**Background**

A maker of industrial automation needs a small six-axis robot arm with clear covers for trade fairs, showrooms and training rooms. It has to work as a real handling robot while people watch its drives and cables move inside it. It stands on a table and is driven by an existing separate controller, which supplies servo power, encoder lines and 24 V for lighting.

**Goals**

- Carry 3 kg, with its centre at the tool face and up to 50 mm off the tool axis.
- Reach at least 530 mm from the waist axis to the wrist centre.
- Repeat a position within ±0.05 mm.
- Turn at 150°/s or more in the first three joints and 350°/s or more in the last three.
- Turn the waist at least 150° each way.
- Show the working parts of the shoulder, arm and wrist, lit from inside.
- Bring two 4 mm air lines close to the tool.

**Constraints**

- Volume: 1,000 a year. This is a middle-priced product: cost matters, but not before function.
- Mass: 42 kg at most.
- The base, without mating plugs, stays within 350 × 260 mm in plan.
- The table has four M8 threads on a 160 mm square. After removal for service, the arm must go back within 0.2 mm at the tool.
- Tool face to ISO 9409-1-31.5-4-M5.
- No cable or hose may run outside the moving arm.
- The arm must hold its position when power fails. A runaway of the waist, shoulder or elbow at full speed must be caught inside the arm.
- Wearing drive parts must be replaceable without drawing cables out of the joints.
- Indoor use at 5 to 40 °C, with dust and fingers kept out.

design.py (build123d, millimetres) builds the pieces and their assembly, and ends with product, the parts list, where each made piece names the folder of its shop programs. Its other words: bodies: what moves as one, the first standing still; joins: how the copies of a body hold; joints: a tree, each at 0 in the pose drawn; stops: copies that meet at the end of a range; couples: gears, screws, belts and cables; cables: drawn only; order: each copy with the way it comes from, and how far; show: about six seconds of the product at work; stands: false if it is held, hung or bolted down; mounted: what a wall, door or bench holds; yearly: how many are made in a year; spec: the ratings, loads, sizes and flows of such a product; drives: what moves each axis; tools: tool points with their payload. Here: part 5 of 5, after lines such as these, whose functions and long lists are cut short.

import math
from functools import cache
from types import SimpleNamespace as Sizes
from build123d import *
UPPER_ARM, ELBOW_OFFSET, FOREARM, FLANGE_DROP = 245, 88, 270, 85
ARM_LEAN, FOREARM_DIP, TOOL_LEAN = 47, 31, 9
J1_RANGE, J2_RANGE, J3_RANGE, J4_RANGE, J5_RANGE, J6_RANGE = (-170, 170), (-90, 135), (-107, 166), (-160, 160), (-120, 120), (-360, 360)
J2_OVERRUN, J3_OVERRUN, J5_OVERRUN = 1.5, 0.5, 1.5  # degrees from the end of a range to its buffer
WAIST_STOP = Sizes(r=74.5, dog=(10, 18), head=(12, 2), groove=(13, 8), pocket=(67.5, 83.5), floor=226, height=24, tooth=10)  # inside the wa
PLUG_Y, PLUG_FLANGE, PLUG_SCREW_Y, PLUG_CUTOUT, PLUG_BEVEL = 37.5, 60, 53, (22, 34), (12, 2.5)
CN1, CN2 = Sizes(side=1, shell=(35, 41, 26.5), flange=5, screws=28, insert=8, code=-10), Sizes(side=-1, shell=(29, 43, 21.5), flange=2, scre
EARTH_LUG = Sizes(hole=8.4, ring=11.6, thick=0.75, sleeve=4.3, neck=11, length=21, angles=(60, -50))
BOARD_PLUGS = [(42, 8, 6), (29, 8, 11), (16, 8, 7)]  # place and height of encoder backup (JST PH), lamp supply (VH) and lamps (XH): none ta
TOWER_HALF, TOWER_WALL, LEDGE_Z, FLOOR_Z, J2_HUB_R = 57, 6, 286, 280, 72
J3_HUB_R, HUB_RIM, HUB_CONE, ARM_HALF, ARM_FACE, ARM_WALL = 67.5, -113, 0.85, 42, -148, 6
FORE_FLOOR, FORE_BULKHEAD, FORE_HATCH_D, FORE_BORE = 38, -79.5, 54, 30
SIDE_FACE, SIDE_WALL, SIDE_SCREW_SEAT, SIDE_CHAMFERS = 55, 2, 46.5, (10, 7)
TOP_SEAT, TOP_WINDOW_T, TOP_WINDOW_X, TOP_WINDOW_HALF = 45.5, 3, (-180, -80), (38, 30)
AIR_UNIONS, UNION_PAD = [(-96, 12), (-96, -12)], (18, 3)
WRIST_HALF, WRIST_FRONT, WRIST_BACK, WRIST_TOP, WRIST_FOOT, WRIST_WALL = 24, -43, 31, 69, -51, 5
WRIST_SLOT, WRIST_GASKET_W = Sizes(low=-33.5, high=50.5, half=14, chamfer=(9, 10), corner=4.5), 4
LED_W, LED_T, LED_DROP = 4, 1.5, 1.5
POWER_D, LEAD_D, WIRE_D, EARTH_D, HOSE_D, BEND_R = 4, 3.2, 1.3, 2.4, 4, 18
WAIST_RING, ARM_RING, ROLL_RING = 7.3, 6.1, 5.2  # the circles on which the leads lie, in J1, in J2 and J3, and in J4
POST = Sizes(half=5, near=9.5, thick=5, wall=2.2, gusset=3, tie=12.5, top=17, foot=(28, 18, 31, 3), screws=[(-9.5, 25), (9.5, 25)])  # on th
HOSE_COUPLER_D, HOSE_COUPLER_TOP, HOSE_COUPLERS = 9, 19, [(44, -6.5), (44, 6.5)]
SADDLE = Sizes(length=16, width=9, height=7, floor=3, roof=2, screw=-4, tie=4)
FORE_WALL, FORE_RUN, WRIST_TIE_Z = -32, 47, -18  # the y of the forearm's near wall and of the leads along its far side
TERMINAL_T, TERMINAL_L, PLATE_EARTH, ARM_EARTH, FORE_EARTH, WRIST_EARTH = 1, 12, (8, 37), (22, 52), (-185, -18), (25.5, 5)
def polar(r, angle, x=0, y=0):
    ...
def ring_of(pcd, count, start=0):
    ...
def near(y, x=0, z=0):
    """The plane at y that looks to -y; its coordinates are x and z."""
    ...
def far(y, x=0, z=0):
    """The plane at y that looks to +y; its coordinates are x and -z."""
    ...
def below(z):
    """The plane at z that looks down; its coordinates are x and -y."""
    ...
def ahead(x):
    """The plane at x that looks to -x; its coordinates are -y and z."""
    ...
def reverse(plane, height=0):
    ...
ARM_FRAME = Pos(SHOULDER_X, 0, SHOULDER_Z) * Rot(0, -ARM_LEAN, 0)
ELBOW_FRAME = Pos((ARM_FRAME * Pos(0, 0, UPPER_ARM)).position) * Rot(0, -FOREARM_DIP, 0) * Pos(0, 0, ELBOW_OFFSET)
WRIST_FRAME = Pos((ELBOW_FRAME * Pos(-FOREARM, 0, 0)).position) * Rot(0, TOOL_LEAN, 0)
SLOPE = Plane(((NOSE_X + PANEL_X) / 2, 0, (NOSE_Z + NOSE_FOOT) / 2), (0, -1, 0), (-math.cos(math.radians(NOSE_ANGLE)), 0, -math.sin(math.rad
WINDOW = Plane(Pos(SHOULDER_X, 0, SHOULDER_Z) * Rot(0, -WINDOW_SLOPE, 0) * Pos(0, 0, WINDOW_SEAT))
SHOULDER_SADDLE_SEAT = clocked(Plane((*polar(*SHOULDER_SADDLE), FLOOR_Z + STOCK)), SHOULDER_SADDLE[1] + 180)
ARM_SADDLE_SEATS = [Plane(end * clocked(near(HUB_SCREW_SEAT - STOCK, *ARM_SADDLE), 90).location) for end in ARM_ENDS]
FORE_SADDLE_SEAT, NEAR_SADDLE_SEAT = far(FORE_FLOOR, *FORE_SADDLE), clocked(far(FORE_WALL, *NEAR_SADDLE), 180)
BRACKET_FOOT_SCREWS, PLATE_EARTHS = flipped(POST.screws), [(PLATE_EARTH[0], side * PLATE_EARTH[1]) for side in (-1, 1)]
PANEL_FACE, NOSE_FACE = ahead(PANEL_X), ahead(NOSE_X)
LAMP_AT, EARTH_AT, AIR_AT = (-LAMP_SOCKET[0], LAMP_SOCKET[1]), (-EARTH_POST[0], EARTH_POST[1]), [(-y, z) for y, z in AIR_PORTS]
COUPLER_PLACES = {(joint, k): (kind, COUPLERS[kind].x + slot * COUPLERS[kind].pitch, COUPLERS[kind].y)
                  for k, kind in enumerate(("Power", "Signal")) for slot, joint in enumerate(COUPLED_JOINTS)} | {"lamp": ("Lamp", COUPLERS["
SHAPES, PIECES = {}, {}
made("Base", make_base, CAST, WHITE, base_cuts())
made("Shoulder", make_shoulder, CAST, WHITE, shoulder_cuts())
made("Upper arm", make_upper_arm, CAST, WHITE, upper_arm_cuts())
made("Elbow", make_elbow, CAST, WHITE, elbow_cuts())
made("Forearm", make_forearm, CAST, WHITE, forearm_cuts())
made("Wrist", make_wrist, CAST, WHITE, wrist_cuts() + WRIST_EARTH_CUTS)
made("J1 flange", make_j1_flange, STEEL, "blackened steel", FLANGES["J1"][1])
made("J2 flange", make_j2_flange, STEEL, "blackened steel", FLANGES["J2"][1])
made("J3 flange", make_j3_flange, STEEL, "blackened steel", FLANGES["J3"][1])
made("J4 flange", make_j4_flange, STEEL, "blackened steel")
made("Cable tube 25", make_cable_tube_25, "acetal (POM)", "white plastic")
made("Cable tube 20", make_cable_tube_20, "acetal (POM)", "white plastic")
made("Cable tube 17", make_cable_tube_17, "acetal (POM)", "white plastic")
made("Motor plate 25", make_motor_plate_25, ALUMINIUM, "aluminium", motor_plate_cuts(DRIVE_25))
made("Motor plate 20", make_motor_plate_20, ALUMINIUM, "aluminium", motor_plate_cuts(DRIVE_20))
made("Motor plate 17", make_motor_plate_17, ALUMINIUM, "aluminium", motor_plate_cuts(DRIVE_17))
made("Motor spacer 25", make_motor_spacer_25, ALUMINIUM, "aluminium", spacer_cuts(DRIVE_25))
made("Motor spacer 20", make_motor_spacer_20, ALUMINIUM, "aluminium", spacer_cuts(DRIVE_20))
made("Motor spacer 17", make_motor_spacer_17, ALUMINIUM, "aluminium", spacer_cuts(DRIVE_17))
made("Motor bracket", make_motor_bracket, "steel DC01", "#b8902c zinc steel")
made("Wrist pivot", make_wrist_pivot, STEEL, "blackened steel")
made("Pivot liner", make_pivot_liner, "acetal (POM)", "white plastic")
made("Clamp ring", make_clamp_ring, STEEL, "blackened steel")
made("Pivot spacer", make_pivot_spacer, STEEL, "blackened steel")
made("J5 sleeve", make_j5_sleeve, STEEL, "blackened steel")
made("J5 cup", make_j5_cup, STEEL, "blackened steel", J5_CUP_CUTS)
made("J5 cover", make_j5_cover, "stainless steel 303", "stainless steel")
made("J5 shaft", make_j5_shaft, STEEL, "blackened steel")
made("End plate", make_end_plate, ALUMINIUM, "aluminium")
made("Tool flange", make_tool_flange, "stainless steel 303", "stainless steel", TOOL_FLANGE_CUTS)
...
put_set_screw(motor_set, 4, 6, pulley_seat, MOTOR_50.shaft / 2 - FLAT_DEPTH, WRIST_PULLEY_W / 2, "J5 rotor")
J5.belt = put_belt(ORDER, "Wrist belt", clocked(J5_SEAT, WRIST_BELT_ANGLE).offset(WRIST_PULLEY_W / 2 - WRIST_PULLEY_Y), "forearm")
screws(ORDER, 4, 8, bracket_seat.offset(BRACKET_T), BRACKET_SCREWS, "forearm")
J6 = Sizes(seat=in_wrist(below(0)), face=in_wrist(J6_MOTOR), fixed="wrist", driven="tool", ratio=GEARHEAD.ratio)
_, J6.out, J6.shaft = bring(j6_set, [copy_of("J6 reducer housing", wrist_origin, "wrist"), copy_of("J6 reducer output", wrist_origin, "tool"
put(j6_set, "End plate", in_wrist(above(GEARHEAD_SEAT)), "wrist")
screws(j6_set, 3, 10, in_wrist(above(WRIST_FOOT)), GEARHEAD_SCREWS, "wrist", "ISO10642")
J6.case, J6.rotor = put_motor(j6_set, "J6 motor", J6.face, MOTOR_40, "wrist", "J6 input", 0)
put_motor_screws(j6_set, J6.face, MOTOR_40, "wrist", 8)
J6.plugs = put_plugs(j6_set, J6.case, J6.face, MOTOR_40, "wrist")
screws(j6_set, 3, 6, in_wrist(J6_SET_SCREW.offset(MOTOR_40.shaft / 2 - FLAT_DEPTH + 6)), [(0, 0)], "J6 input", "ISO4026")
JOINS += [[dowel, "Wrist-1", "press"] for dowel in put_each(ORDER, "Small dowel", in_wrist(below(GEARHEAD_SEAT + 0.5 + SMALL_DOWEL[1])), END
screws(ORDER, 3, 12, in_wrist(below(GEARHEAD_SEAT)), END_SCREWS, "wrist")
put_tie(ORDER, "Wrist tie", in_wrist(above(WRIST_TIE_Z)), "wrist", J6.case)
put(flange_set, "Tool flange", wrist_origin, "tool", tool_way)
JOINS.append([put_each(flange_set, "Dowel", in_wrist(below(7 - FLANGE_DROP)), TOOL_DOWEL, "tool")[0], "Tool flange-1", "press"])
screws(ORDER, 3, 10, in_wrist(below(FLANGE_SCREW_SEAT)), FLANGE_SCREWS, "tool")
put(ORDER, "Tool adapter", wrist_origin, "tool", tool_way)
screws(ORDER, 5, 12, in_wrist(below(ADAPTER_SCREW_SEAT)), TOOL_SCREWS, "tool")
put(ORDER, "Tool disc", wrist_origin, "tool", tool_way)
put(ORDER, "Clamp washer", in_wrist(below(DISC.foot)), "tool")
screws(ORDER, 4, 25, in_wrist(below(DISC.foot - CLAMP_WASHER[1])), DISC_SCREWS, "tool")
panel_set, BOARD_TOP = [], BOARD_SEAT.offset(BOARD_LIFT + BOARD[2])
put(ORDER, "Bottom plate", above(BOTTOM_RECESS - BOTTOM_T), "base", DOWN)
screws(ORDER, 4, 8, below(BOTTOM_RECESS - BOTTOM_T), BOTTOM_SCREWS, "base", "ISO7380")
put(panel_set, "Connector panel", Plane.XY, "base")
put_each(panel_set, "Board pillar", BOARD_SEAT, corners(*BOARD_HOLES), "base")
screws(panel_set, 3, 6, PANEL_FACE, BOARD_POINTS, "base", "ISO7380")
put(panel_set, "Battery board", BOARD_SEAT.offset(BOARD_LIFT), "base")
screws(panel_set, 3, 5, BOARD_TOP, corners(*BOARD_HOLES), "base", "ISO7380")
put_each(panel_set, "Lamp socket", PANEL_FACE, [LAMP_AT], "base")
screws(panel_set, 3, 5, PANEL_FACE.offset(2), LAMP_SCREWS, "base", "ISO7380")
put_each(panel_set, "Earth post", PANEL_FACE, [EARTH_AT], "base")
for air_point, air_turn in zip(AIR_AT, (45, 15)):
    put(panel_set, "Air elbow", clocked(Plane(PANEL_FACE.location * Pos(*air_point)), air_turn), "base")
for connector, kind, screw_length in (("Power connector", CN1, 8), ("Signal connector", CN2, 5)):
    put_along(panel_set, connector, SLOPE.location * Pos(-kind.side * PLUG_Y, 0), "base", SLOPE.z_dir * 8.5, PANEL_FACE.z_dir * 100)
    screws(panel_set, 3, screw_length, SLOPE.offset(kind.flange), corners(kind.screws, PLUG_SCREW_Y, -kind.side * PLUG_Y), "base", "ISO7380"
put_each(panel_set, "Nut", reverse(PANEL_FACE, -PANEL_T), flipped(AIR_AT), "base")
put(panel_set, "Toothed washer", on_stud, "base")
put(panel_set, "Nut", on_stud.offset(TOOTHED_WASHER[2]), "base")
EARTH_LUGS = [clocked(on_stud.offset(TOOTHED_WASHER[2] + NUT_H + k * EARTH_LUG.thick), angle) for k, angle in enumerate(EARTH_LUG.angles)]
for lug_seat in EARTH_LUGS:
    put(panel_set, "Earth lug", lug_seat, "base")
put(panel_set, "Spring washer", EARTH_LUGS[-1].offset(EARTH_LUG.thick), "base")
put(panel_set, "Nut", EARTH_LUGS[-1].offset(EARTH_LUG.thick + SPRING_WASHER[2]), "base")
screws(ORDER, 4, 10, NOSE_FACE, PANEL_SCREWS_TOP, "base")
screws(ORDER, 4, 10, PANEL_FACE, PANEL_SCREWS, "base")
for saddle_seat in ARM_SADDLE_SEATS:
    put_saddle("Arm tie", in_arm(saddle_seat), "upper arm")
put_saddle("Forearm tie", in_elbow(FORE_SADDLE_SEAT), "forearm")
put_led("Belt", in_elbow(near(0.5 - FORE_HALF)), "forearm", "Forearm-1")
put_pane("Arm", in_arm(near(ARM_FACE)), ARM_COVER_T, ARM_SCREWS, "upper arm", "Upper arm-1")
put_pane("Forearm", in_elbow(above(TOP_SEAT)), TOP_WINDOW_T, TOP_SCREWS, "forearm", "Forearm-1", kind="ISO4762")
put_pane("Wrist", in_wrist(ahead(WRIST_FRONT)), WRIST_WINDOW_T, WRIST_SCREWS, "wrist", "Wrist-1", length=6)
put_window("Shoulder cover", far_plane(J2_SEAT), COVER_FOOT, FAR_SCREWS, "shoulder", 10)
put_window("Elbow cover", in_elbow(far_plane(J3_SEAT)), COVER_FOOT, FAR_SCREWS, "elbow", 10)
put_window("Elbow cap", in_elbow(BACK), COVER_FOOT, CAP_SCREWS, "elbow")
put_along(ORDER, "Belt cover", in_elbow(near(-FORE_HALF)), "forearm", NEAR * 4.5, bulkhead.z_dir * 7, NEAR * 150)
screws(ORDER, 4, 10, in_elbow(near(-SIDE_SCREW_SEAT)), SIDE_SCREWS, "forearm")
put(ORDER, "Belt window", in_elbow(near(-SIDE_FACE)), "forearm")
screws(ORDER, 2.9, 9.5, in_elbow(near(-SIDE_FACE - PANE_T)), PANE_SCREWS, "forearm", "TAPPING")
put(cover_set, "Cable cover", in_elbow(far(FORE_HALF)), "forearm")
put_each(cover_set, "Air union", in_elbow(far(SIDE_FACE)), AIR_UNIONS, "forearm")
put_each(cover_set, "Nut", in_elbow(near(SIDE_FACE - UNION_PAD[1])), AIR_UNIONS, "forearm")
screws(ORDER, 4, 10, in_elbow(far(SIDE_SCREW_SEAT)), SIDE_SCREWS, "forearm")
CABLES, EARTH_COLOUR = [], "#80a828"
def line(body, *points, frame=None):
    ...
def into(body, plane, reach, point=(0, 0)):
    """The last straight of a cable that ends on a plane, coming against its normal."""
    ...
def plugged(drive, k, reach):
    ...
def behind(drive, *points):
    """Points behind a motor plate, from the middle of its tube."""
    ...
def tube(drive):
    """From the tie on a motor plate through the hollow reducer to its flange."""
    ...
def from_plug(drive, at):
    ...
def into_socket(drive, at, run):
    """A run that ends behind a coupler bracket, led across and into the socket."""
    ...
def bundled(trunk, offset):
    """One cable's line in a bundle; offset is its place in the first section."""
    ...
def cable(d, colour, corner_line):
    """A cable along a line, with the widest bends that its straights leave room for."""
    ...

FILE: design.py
def twin(corner_line, across=None, colour="red"):
    """A coloured and a black wire side by side; across points from the first to the second where they start."""
    (_, start), (_, second) = corner_line[:2]
    across = (across or Plane(start, z_dir=second - start).x_dir) * (WIRE_D / 2)
    cable(WIRE_D, colour, bundled(corner_line, -across))
    cable(WIRE_D, "black", bundled(corner_line, across))


def from_terminal(body, terminal, reach):
    return line(body, (-TERMINAL_L, 0, 1.8), (-TERMINAL_L - reach, 0, 1.8), frame=terminal.location)


def to_terminal(body, terminal, reach):
    return from_terminal(body, terminal, reach)[::-1]


def pin(connector, k):
    """From one of the pins of CN1 or CN2 to the base's roof."""
    plane = Plane(reverse(SLOPE, -8).location * Pos(-connector.side * PLUG_Y + 4.4 * (k % 4 - 1.5), 5 * (k // 4) - 2.5))
    return into("base", plane, 17)[::-1]


def in_bundle(trunk, drive, ring, name):
    """One lead's line along a trunk that starts at a drive's tie."""
    x, y = ring[name]
    return bundled(trunk, drive.back.x_dir * x + drive.back.y_dir * y)


def places(r, names):
    return dict(zip(names, ring_of(2 * r, len(names), 200)))


LEADS, HOSES = [(joint, k) for joint in range(2, 7) for k in (0, 1)], ["hose 1", "hose 2"]
MIDDLE = {name: (0, side * HOSE_D / 2) for name, side in zip(HOSES, (-1, 1))}
IN_WAIST, IN_ARM = places(WAIST_RING, [*LEADS, "earth", "lamp"]) | MIDDLE, places(ARM_RING, [*LEADS[2:], "earth", "lamp"]) | MIDDLE
IN_ROLL = places(ROLL_RING, [*LEADS[6:8], HOSES[0], "earth", *LEADS[8:], HOSES[1], "lamp"]) | dict(zip(LEADS[2:6], [polar(ROLL_R + 2, angle) for angle in (-40, -15, 10, 35)]))
AT_COUPLER = {lead: (x, y) for lead, (_, x, y) in COUPLER_PLACES.items()} | dict(zip(HOSES, HOSE_COUPLERS))
LANES = ["lamp", *LEADS[2:6], "earth", *LEADS[6:], *HOSES]  # side by side under the shoulder's window
ON_SADDLE = SADDLE.height + WAIST_R

WAIST_TRUNK = (tube(J1) + line("shoulder", (0, 0, FLOOR_Z + 6))
               + line("shoulder", (19, 0, ON_SADDLE), (-23, 0, ON_SADDLE), (-33, 0, ON_SADDLE + 5), frame=SHOULDER_SADDLE_SEAT.location))
ARM_TRUNK = (tube(J2) + [("upper arm", point) for seat, way in zip(ARM_SADDLE_SEATS, (1, -1))
                         for _, point in line("upper arm", (-42, 0, SADDLE.height + ARM_R), (40, 0, SADDLE.height + ARM_R), frame=ARM_FRAME * seat.location)[::way]] + tube(J3)[::-1])
ELBOW_TRUNK = behind(J4, (0, 0, POST.top)) + line("elbow", (45, 0, 0), (45, 45, 0), (-10, 45, 0), (-10, 45, -45), (-10, 94, -45), (0, 94, -ELBOW_OFFSET))
FORE_TRUNK = (behind(J4, (0, 0, POST.top)) + tube(J4)[1:] + line("forearm", (FORE_BULKHEAD - 9, 0, 0))
              + line("forearm", (-6, 0, SADDLE.height + ROLL_R), (18, 0, SADDLE.height + ROLL_R), frame=ELBOW_FRAME * NEAR_SADDLE_SEAT.location))


def in_waist(name):
    """From J1's tie to the corner behind the shoulder's."""
    return in_bundle(WAIST_TRUNK, J1, IN_WAIST, name)[:-1]


def under_window(name):
    return line("shoulder", *[(x, 4 * LANES.index(name) - 7, -4.5) for x in (-108, -34)], frame=WINDOW.location)


def to_j2(name):
    """From the shoulder's window into the far cover, and back into J2's coupler."""
    x, z = IN_ARM[name]
    return into_socket(J2, AT_COUPLER[name], line("shoulder", (x - 13, 4 * LANES.index(name) + 3, z - 18), (x - 13, 96 + z, z - 18), frame=WINDOW.location))


def in_upper_arm(name):
    return in_bundle(ARM_TRUNK, J2, IN_ARM, name)


def in_elbow_from_j3(name):
    """From the far cover round to J4's tie."""
    return in_bundle(ELBOW_TRUNK, J4, IN_ROLL, name)[-2::-1]


def from_j3(name, leaves=None):
    return into_socket(J3, AT_COUPLER[name], in_elbow_from_j3(name)[:leaves][::-1])[::-1]


def in_forearm(name):
    return in_bundle(FORE_TRUNK, J4, IN_ROLL, name)[1:]


def to_wrist(k):
    """Through the forearm's far tie and in a bow to the pivot; then round a loop in the wrist, and up through the tie on the J6 motor."""
    z, (x, y) = (4.3, 0.6, -2.3, -5)[k], WRIST_LEADS[k]
    bow = line("forearm", (-206, FORE_RUN, z), (-243, FORE_RUN, z), (-247, FORE_RUN, 29 + z), (-277, FORE_RUN, 29 + z))
    pivot = line("wrist", (3, FORE_RUN - 1, z - 1), (3, 16.5, z - 1))
    if k == 3:  # the earth lead goes down through the tie
        return bow + pivot + line("wrist", (x - 3, 16.5, z), (x, y, WRIST_TIE_Z + 7), (x, y, WRIST_TIE_Z - 12))
    return bow + pivot + line("wrist", (3 * k - 31, 15, z), (3 * k - 31, 15, 2 * k - 35), (x, y, 2 * k - 35), (x, y, WRIST_TIE_Z + 8))


def across_forearm(z):
    return line("forearm", (-162, -16, 18 + z), (-166, FORE_RUN, 16 + z))


for k, (connector, d, colour) in enumerate(((CN1, POWER_D, "black"), (CN2, LEAD_D, "white"))):
    side = connector.side
    cable(d, colour, pin(connector, 6) + line("base", (-113, side * 22, 208), (-113, side * 16, 165)) + plugged(J1, k, 30))
    for joint in range(2, 7):
        name, y = (joint, k), side * (44 + 4.2 * (joint % 4))
        at, from_j1 = AT_COUPLER[name], from_plug(J1, AT_COUPLER[name]) + in_waist(name)
        cable(d, colour, into_socket(J1, at, pin(connector, joint - 2) + line("base", (-100, y, 208 - 4 * (joint // 6)), (-70, y, 150), (at[0], y, 90 - 4 * joint))))
        if joint == 2:
            cable(d, colour, from_j1 + line("shoulder", (-58 - 5 * k, 22, 326)) + plugged(J2, k, 24))
        else:
            cable(d, colour, from_j1 + under_window(name) + to_j2(name))
            cable(d, colour, from_plug(J2, at) + in_upper_arm(name) + from_plug(J3, at)[::-1])
    cable(d, colour, from_j3((3, k), 1) + line("elbow", (-14, 26, -47 + 12 * k)) + plugged(J3, k, 24))
    cable(d, colour, from_j3((4, k), 3) + line("elbow", (56, 42, 16 - 12 * k)) + plugged(J4, k, 18))
    cable(d, colour, from_j3((5, k)) + in_forearm((5, k)) + plugged(J5, k, 16))
    cable(d, colour, from_j3((6, k)) + in_forearm((6, k)) + across_forearm(4 * k) + to_wrist(k) + plugged(J6, k, 8))

for k, (name, air_point, union) in enumerate(zip(HOSES, AIR_AT, AIR_UNIONS)):
    at = AT_COUPLER[name]
    for run in (into_socket(J1, at, into("base", reverse(PANEL_FACE, -9), 45, (air_point[0], -air_point[1]))[::-1] + line("base", (at[0], -air_point[0] - 4 * k, 60 - 5 * k))),
                from_plug(J1, at) + in_waist(name) + under_window(name) + to_j2(name), from_plug(J2, at) + in_upper_arm(name) + from_plug(J3, at)[::-1],
                from_j3(name) + in_forearm(name) + line("forearm", (-148, -14, 26 + 4 * k), (-148, 14, 26 + 4 * k)) + into("forearm", in_elbow(near(SIDE_FACE - 8)), 26, union)):
        cable(HOSE_D, "#c8d4dc", run)

# The earth lead goes from link to link, between ring terminals on bare metal
earth_leads = [line("base", (-EARTH_LUG.length, 0, EARTH_LUG.thick), (-EARTH_LUG.length - 12, 0, EARTH_LUG.thick), frame=lug.location) for lug in EARTH_LUGS]
UP_FROM_PLATE = [(-PLATE_EARTH[0] - TERMINAL_L - 9, y, 32) for _, y in PLATE_EARTHS]
for run in (earth_leads[0] + line("base", (-113, 36, 180), (-116, 30, 200)) + pin(CN1, 7)[::-1],
            earth_leads[1] + line("base", (-92, 46, 103)) + behind(J1, UP_FROM_PLATE[0]) + to_terminal("base", J1.earths[0], 9),
            from_terminal("base", J1.earths[1], 9) + behind(J1, UP_FROM_PLATE[1], (*IN_WAIST["earth"], 32)) + in_waist("earth")[1:] + under_window("earth") + to_terminal("shoulder", J2.earths[0], 6),
            from_terminal("shoulder", J2.earths[1], 9) + behind(J2, UP_FROM_PLATE[1], (*IN_ARM["earth"], 32)) + in_upper_arm("earth")[1:5] + to_terminal("upper arm", ARM_TERMINALS[1], 20),
            from_terminal("upper arm", ARM_TERMINALS[0], 20) + in_upper_arm("earth")[5:-1] + behind(J3, (*J3.back.to_local_coords(in_upper_arm("earth")[-1][1]).to_tuple()[:2], 32), UP_FROM_PLATE[0])
            + to_terminal("elbow", J3.earths[0], 9),
            from_terminal("elbow", J3.earths[1], 9) + in_elbow_from_j3("earth")[1:] + in_forearm("earth") + across_forearm(-4) + to_terminal("forearm", FORE_TERMINAL, 16),
            from_terminal("forearm", FORE_TERMINAL, 17) + to_wrist(3) + line("wrist", (-17, 17, WRIST_TIE_Z - 12), (WRIST_EARTH[0] - 4, 17, WRIST_TIE_Z - 12)) + to_terminal("wrist", WRIST_TERMINAL, 12)):
    cable(EARTH_D, EARTH_COLOUR, run)

backup, lamps_in, lamps_out = (into("base", BOARD_TOP.offset(height), 16, (x, y))[::-1] for x, y, height in BOARD_PLUGS)
shoulder_lamp, forearm_lamp = reverse(WINDOW, -LED_DROP - LED_W), in_elbow(below(TOP_SEAT - LED_DROP - LED_W))
arm_lamp, wrist_lamp, lamp_pole = in_arm(far(ARM_FACE + LED_DROP + LED_W)), in_wrist(reverse(ahead(WRIST_FRONT + LED_DROP + LED_W))), AT_COUPLER["lamp"]
twin(backup + line("base", (-90, -44, 58), (-112, -44, 100), (-114, -44, 206)) + pin(CN2, 7)[::-1], BOARD_TOP.x_dir, "orange")
twin(lamps_in + line("base", (-80, 50, 62)) + into("base", reverse(PANEL_FACE, -8), 22, (LAMP_AT[0], -LAMP_AT[1])), BOARD_TOP.x_dir)
twin(into_socket(J1, lamp_pole, lamps_out), BOARD_TOP.x_dir)
twin(from_plug(J1, lamp_pole) + in_waist("lamp") + into("shoulder", shoulder_lamp, 14, (-133.4, -9)))
twin(into("shoulder", shoulder_lamp, 14, (-133.4, 9))[::-1] + line("shoulder", (-108, -7, -19), frame=WINDOW.location) + under_window("lamp") + to_j2("lamp"))
twin(from_plug(J2, lamp_pole) + in_upper_arm("lamp")[:5] + into("upper arm", arm_lamp, 12, (-34.6, -122)))
twin(into("upper arm", arm_lamp, 12, (34.6, -122))[::-1] + in_upper_arm("lamp")[5:] + from_plug(J3, lamp_pole)[::-1])
twin(from_j3("lamp") + in_forearm("lamp") + into("forearm", forearm_lamp, 16, (-173.4, 14)))
twin(into("forearm", forearm_lamp, 32, (-158, 26.4))[::-1] + line("forearm", (-136, -28, 7), (-136, -40.3, 7), (-81.5, -40.3, 7)))
twin(into("forearm", forearm_lamp, 14, (-173.4, -14))[::-1] + line("forearm", (-170, FORE_RUN, 24)) + to_wrist(2) + into("wrist", wrist_lamp, 8, (LED_T / 2 - WRIST_SLOT.half, -24)))


# ======== Product

# Name, drive, range as the controller counts it, angle in this pose, sense about the reducer's axis, rated and peak N m, degrees a second
# Rated torque is at most (motor x belt - the reducer's own drag) x ratio x 0.8 to 0.85, and at most the reducer's rating; the amplifiers hold the peaks to the reducers' limits:
#   J1, J2 (1.27 x 60/50 - 0.5) x 100 gives 87;  J3 (0.64 x 50/40 - 0.32) x 100 gives 41;  J4 (0.32 x 40/25 - 0.27) x 50 gives 9.7;  J5 (0.16 - 0.04) x 80 gives 8.2;  J6 (0.127 - 0.03) x 50 gives 4.1
# The controller keeps every range, and limits J2 and J3 together so that the elbow's back keeps off the shoulder and the base
# With J1 between -170 and -95 it stops J2 at 115, where the upper arm would come down on the base's nose
# Just past both ends of J1, J2, J3 and J5 lies a buffered stop; J4 and J6 have none, as on such arms
AXES = [("waist", J1, J1_RANGE, 0, 1, 67, 157, 250), ("shoulder", J2, J2_RANGE, -ARM_LEAN, -1, 67, 157, 187),
        ("elbow", J3, J3_RANGE, 90 + FOREARM_DIP - ARM_LEAN, 1, 40, 82, 250), ("forearm roll", J4, J4_RANGE, 0, 1, 8.3, 25, 412),
        ("wrist pitch", J5, J5_RANGE, 90 - TOOL_LEAN - FOREARM_DIP, 1, 7.8, 23, 412), ("tool roll", J6, J6_RANGE, 0, 1, 4.1, 12, 660)]
LINKS = ["base", "shoulder", "upper arm", "elbow", "forearm", "wrist", "tool"]


def hinge(name, on, moves, plane, sense=1, **more):
    return {"name": name, "type": "hinge", "on": on, "moves": moves, "at": list(plane.origin), "axis": list(plane.z_dir * sense), **more}


JOINTS, COUPLES, DRIVES = [], [], []
for number, (axis, drive_set, limits, posed, sense, rated, peak, speed) in enumerate(AXES, 1):
    JOINTS += [hinge(axis, LINKS[number - 1], LINKS[number], drive_set.seat, sense, range=[limit - posed for limit in limits]),
               hinge(f"J{number} input", drive_set.fixed, f"J{number} input", drive_set.seat, sense)]
    carried = drive_set.fixed == LINKS[number]  # the elbow carries its own reducer, so its input turns the other way
    COUPLES.append({"follows": f"J{number} input", "drive": axis, "ratio": drive_set.ratio * (1 if carried else -1), "between": [drive_set.shaft, drive_set.out], "unit": True})
    if drive_set is not J6:
        JOINTS.append(hinge(f"J{number} rotor", drive_set.fixed, f"J{number} rotor", drive_set.face, sense))
        COUPLES.append({"follows": f"J{number} rotor", "drive": f"J{number} input", "between": [drive_set.small, drive_set.large], "belt": drive_set.belt})
    DRIVES.append({"joint": axis, "by": [drive_set.case, drive_set.rotor], "rated": rated, "peak": peak, "speed": speed, "brake": True})

WAIST_END = 180 - math.degrees(math.asin((WAIST_STOP.tooth + WAIST_STOP.dog[0]) / 2 / WAIST_STOP.r))
STOPS = [{"joint": axis, "at": limit + side * overrun - posed, "between": [striker, stop]}
         for (axis, _, limits, posed, *_), overrun, striker, stops in ((AXES[0], WAIST_END - J1_RANGE[1], "Dog-1", ["Stop block-1"] * 2), (AXES[1], J2_OVERRUN, "Upper arm-1", J2.buffers),
                                                                      (AXES[2], J3_OVERRUN, "Upper arm-1", J3.buffers), (AXES[4], J5_OVERRUN, "Wrist-1", ["Stop sleeve-1", "Stop sleeve-2"]))
         for limit, side, stop in zip(limits, (-1, 1), stops)]


def pose(seconds, *angles):
    return {"move": {axis[0]: angle for axis, angle in zip(AXES, angles)}, "seconds": seconds}

def copies(piece):
    shape = SHAPES[piece]()
    return [place * shape for place in PLACES[piece]]


if __name__ == "__main__":
    assembly = Compound(children=[
        *copies("Base"),  # Base
        *copies("Shoulder"),  # Shoulder
        *copies("Upper arm"),  # Upper arm
        *copies("Elbow"),  # Elbow
        *copies("Forearm"),  # Forearm
        *copies("Wrist"),  # Wrist
        *copies("J1 flange"),  # J1 flange
        *copies("J2 flange"),  # J2 flange
        *copies("J3 flange"),  # J3 flange
        *copies("J4 flange"),  # J4 flange
        *copies("Cable tube 25"),  # Cable tube 25
        *copies("Cable tube 20"),  # Cable tube 20
        *copies("Cable tube 17"),  # Cable tube 17
        *copies("Motor plate 25"),  # Motor plate 25
        *copies("Motor plate 20"),  # Motor plate 20
        *copies("Motor plate 17"),  # Motor plate 17
        *copies("Motor spacer 25"),  # Motor spacer 25
        *copies("Motor spacer 20"),  # Motor spacer 20
        *copies("Motor spacer 17"),  # Motor spacer 17
        *copies("Motor bracket"),  # Motor bracket
        *copies("Wrist pivot"),  # Wrist pivot
        *copies("Pivot liner"),  # Pivot liner
        *copies("Clamp ring"),  # Clamp ring
        *copies("Pivot spacer"),  # Pivot spacer
        *copies("J5 sleeve"),  # J5 sleeve
        *copies("J5 cup"),  # J5 cup
        *copies("J5 cover"),  # J5 cover
        *copies("J5 shaft"),  # J5 shaft
        *copies("End plate"),  # End plate
        *copies("Tool flange"),  # Tool flange
        *copies("Tool adapter"),  # Tool adapter
        *copies("Tool disc"),  # Tool disc
        *copies("Clamp washer"),  # Clamp washer
        *copies("Connector panel"),  # Connector panel
        *copies("Bottom plate"),  # Bottom plate
        *copies("Battery board"),  # Battery board
        *copies("Buffer"),  # Buffer
        *copies("Shoulder buffer"),  # Shoulder buffer
        *copies("Waist buffer"),  # Waist buffer
        *copies("Stop block"),  # Stop block
        *copies("Harness post"),  # Harness post
        *copies("Coupler bracket"),  # Coupler bracket
        *copies("Shoulder window"),  # Shoulder window
        *copies("Arm window"),  # Arm window
        *copies("Forearm window"),  # Forearm window
        *copies("Belt window"),  # Belt window
        *copies("Wrist window"),  # Wrist window
        *copies("Shoulder gasket"),  # Shoulder gasket
        *copies("Arm gasket"),  # Arm gasket
        *copies("Forearm gasket"),  # Forearm gasket
        *copies("Wrist gasket"),  # Wrist gasket
        *copies("Shoulder cover"),  # Shoulder cover
        *copies("Elbow cover"),  # Elbow cover
        *copies("Elbow cap"),  # Elbow cap
        *copies("Belt cover"),  # Belt cover
        *copies("Cable cover"),  # Cable cover
        *copies("Reducer 25 housing"),  # Reducer 25 housing
        *copies("Reducer 25 output"),  # Reducer 25 output
        *copies("Reducer 25 input"),  # Reducer 25 input
        *copies("Lip seal 25"),  # Lip seal 25
        *copies("Input pulley 25"),  # Input pulley 25
        *copies("Belt 25"),  # Belt 25
        *copies("Motor pulley 50"),  # Motor pulley 50
        *copies("Key 5"),  # Key 5
        *copies("Motor 400 W case"),  # Motor 400 W case
        *copies("Motor 400 W rotor"),  # Motor 400 W rotor
        *copies("Reducer 20 housing"),  # Reducer 20 housing
        *copies("Reducer 20 output"),  # Reducer 20 output
        *copies("Reducer 20 input"),  # Reducer 20 input
        *copies("Lip seal 20"),  # Lip seal 20
        *copies("Input pulley 20"),  # Input pulley 20
        *copies("Belt 20"),  # Belt 20
        *copies("Motor pulley 40"),  # Motor pulley 40
        *copies("Motor 200 W case"),  # Motor 200 W case
        *copies("Motor 200 W rotor"),  # Motor 200 W rotor
        *copies("Reducer 17 housing"),  # Reducer 17 housing
        *copies("Reducer 17 output"),  # Reducer 17 output
        *copies("Reducer 17 input"),  # Reducer 17 input
        *copies("Lip seal 17"),  # Lip seal 17
        *copies("Input pulley 17"),  # Input pulley 17
        *copies("Belt 17"),  # Belt 17
        *copies("Motor pulley 25"),  # Motor pulley 25
        *copies("Key 3"),  # Key 3
        *copies("Motor 100 W case"),  # Motor 100 W case
        *copies("Motor 100 W rotor"),  # Motor 100 W rotor
        *copies("J5 motor case"),  # J5 motor case
        *copies("J5 motor rotor"),  # J5 motor rotor
        *copies("J6 motor case"),  # J6 motor case
        *copies("J6 motor rotor"),  # J6 motor rotor
        *copies("J5 circular spline"),  # J5 circular spline
        *copies("J5 flexspline"),  # J5 flexspline
        *copies("J5 wave generator"),  # J5 wave generator
        *copies("J6 reducer housing"),  # J6 reducer housing
        *copies("J6 reducer output"),  # J6 reducer output
        *copies("J6 reducer input"),  # J6 reducer input
        *copies("Wrist pulley"),  # Wrist pulley
        *copies("Plain wrist pulley"),  # Plain wrist pulley
        *copies("Wrist belt"),  # Wrist belt
        *copies("Bearing outer ring"),  # Bearing outer ring
        *copies("Bearing inner ring"),  # Bearing inner ring
        *copies("Thin bearing outer ring"),  # Thin bearing outer ring
        *copies("Thin bearing inner ring"),  # Thin bearing inner ring
        *copies("Shaft bearing outer ring"),  # Shaft bearing outer ring
        *copies("Shaft bearing inner ring"),  # Shaft bearing inner ring
        *copies("Shim"),  # Shim
        *copies("Washer screw"),  # Washer screw
        *copies("Cam screw"),  # Cam screw
        *copies("Deck cap"),  # Deck cap
        *copies("Board pillar"),  # Board pillar
        *copies("Dowel"),  # Dowel
        *copies("Small dowel"),  # Small dowel
        *copies("Dog"),  # Dog
        *copies("Stop pin"),  # Stop pin
        *copies("Stop sleeve"),  # Stop sleeve
        *copies("Clinch nut"),  # Clinch nut
        *copies("Nut"),  # Nut
        *copies("Power plug"),  # Power plug
        *copies("Encoder plug"),  # Encoder plug
        *copies("Power coupler socket"),  # Power coupler socket
        *copies("Power coupler plug"),  # Power coupler plug
        *copies("Signal coupler socket"),  # Signal coupler socket
        *copies("Signal coupler plug"),  # Signal coupler plug
        *copies("Lamp coupler socket"),  # Lamp coupler socket
        *copies("Lamp coupler plug"),  # Lamp coupler plug
        *copies("Hose coupler"),  # Hose coupler
        *copies("Power connector"),  # Power connector
        *copies("Signal connector"),  # Signal connector
        *copies("Lamp socket"),  # Lamp socket
        *copies("Earth post"),  # Earth post
        *copies("Toothed washer"),  # Toothed washer
        *copies("Spring washer"),  # Spring washer
        *copies("Earth lug"),  # Earth lug
        *copies("Air elbow"),  # Air elbow
        *copies("Air union"),  # Air union
        *copies("Hatch plug"),  # Hatch plug
        *copies("Ring terminal"),  # Ring terminal
        *copies("Tie saddle"),  # Tie saddle
        *copies("Waist tie"),  # Waist tie
        *copies("Post tie"),  # Post tie
        *copies("Roll tie"),  # Roll tie
        *copies("Shoulder tie"),  # Shoulder tie
        *copies("Arm tie"),  # Arm tie
        *copies("Bundle tie"),  # Bundle tie
        *copies("Forearm tie"),  # Forearm tie
        *copies("Wrist tie"),  # Wrist tie
        *copies("Shoulder LED strip"),  # Shoulder LED strip
        *copies("Arm LED strip"),  # Arm LED strip
        *copies("Forearm LED strip"),  # Forearm LED strip
        *copies("Belt LED strip"),  # Belt LED strip
        *copies("Wrist LED strip"),  # Wrist LED strip
        *copies("Button screw M4x30"),  # Button screw M4x30
        *copies("Countersunk screw M4x20"),  # Countersunk screw M4x20
        *copies("Cap screw M3x8"),  # Cap screw M3x8
        *copies("Cap screw M4x18"),  # Cap screw M4x18
        *copies("Cap screw M4x12"),  # Cap screw M4x12
        *copies("Set screw M4x5"),  # Set screw M4x5
        *copies("Cap screw M5x14"),  # Cap screw M5x14
        *copies("Button screw M4x6"),  # Button screw M4x6
        *copies("Button screw M3x10"),  # Button screw M3x10
        *copies("Washer screw M6x16"),  # Washer screw M6x16
        *copies("Button screw M4x20"),  # Button screw M4x20
        *copies("Button screw M4x8"),  # Button screw M4x8
        *copies("Washer screw M5x30"),  # Washer screw M5x30
        *copies("Button screw M3x8"),  # Button screw M3x8
        *copies("Cap screw M3x16"),  # Cap screw M3x16
        *copies("Set screw M3x4"),  # Set screw M3x4
        *copies("Countersunk screw M3x8"),  # Countersunk screw M3x8
        *copies("Washer screw M5x35"),  # Washer screw M5x35
        *copies("Washer screw M3x20"),  # Washer screw M3x20
        *copies("Cap screw M3x25"),  # Cap screw M3x25
        *copies("Washer screw M4x10"),  # Washer screw M4x10
        *copies("Cap screw M3x10"),  # Cap screw M3x10
        *copies("Cap screw M3x18"),  # Cap screw M3x18
        *copies("Set screw M2.5x6"),  # Set screw M2.5x6
        *copies("Cap screw M4x10"),  # Cap screw M4x10
        *copies("Set screw M4x6"),  # Set screw M4x6
        *copies("Countersunk screw M3x10"),  # Countersunk screw M3x10
        *copies("Cap screw M2.5x8"),  # Cap screw M2.5x8
        *copies("Set screw M3x6"),  # Set screw M3x6
        *copies("Cap screw M3x12"),  # Cap screw M3x12
        *copies("Cap screw M5x12"),  # Cap screw M5x12
        *copies("Cap screw M4x25"),  # Cap screw M4x25
        *copies("Button screw M3x12"),  # Button screw M3x12
        *copies("Cap screw M4x8"),  # Cap screw M4x8
        *copies("Button screw M3x6"),  # Button screw M3x6
        *copies("Button screw M3x5"),  # Button screw M3x5
        *copies("Tapping screw 2.9x9.5"),  # Tapping screw 2.9x9.5
    ])

product = {
    "name": "Six-axis display arm with clear covers",
    "yearly": 1000,
    "pieces": PIECES,
    "bodies": BODIES,
    "joins": JOINS,
    "joints": JOINTS,
    "stops": STOPS,
    "couples": COUPLES,
    "drives": DRIVES,
    "tools": [{"on": "Tool flange-1", "at": list((WRIST_FRAME * Pos(0, 0, -FLANGE_DROP)).position), "payload_kg": 3}],
    # Rails, all from the controller in its own cabinet, which holds the six servo amplifiers with their overload trips, and the two-channel stop that cuts them and drops the brakes:
    #   200 V three-phase motor power on CN1: J1 and J2 2.6 A (7.8 peak), J3 1.5 A (4.5 peak), J4 0.9 A (2.7 peak), J5 and J6 0.6 A (1.8 peak); one black lead each, from its own amplifier, with phases and earth of 0.75 mm2
    #   24 V brakes on CN1, 0.3 A each, from the controller's brake outputs, by a pair of 0.25 mm2 in the same black leads
    #   earth from two lugs on the post to CN1, and by a green lead of 1.5 mm2 to the base and from link to link up to the wrist, 0.04 ohm in all
    #   5 V encoders on CN2, 0.1 A each, to the amplifiers' serial inputs; one white lead each
    #   3.6 V encoder backup, 0.2 mA, from the cell on the battery board by an orange and a black wire to CN2, where it joins the white leads
    #   24 V lamps, 0.45 A, from the lamp socket through the board's fuse, by a red and a black wire from strip to strip; its return is apart from the encoders'
    # Two air hoses run from the panel's elbows to the unions on the forearm; their valves are outside the arm
    # Every lead is tied on both sides of each joint that it passes, and its loose cores twist between the ties
    # The harness parts at the couplers behind J1, J2 and J3, a coded pair for each motor; the last of these also frees the length that runs through J4
    # Each length is made and tested with its plugs on, and goes through its tubes plug by plug, the hoses last
    # To change a belt: part the couplers, free the earth terminals and the tie, take off bracket and motor plate, and lift the belt over the loose plugs; nothing is drawn out of a tube
    # The wrist's leads are laid through the pivot before the J6 drive goes in, and plugged and tied through the wrist's window
    "cables": CABLES,
    "order": ORDER,  # the leads follow their plugs, and are laid before the ties are closed and the windows go on
    "show": [pose(1, -50, -12, 14, 0, 5, 0), pose(1.2, -20, 35, -30, 70, -40, 180), pose(1.4, 125, 20, -10, -60, -10, -120),
             pose(1, 125, -10, 12, 0, 5, -180), pose(1.4, 0, 0, 0, 0, 0, 0)],
    "stands": False,
    "mounted": ["Base-1"],
    "spec": {"grams": 37000, "mates": [["Tool flange-1", "PCD 31.5"], ["Base-1", "holes 160"]]},
}
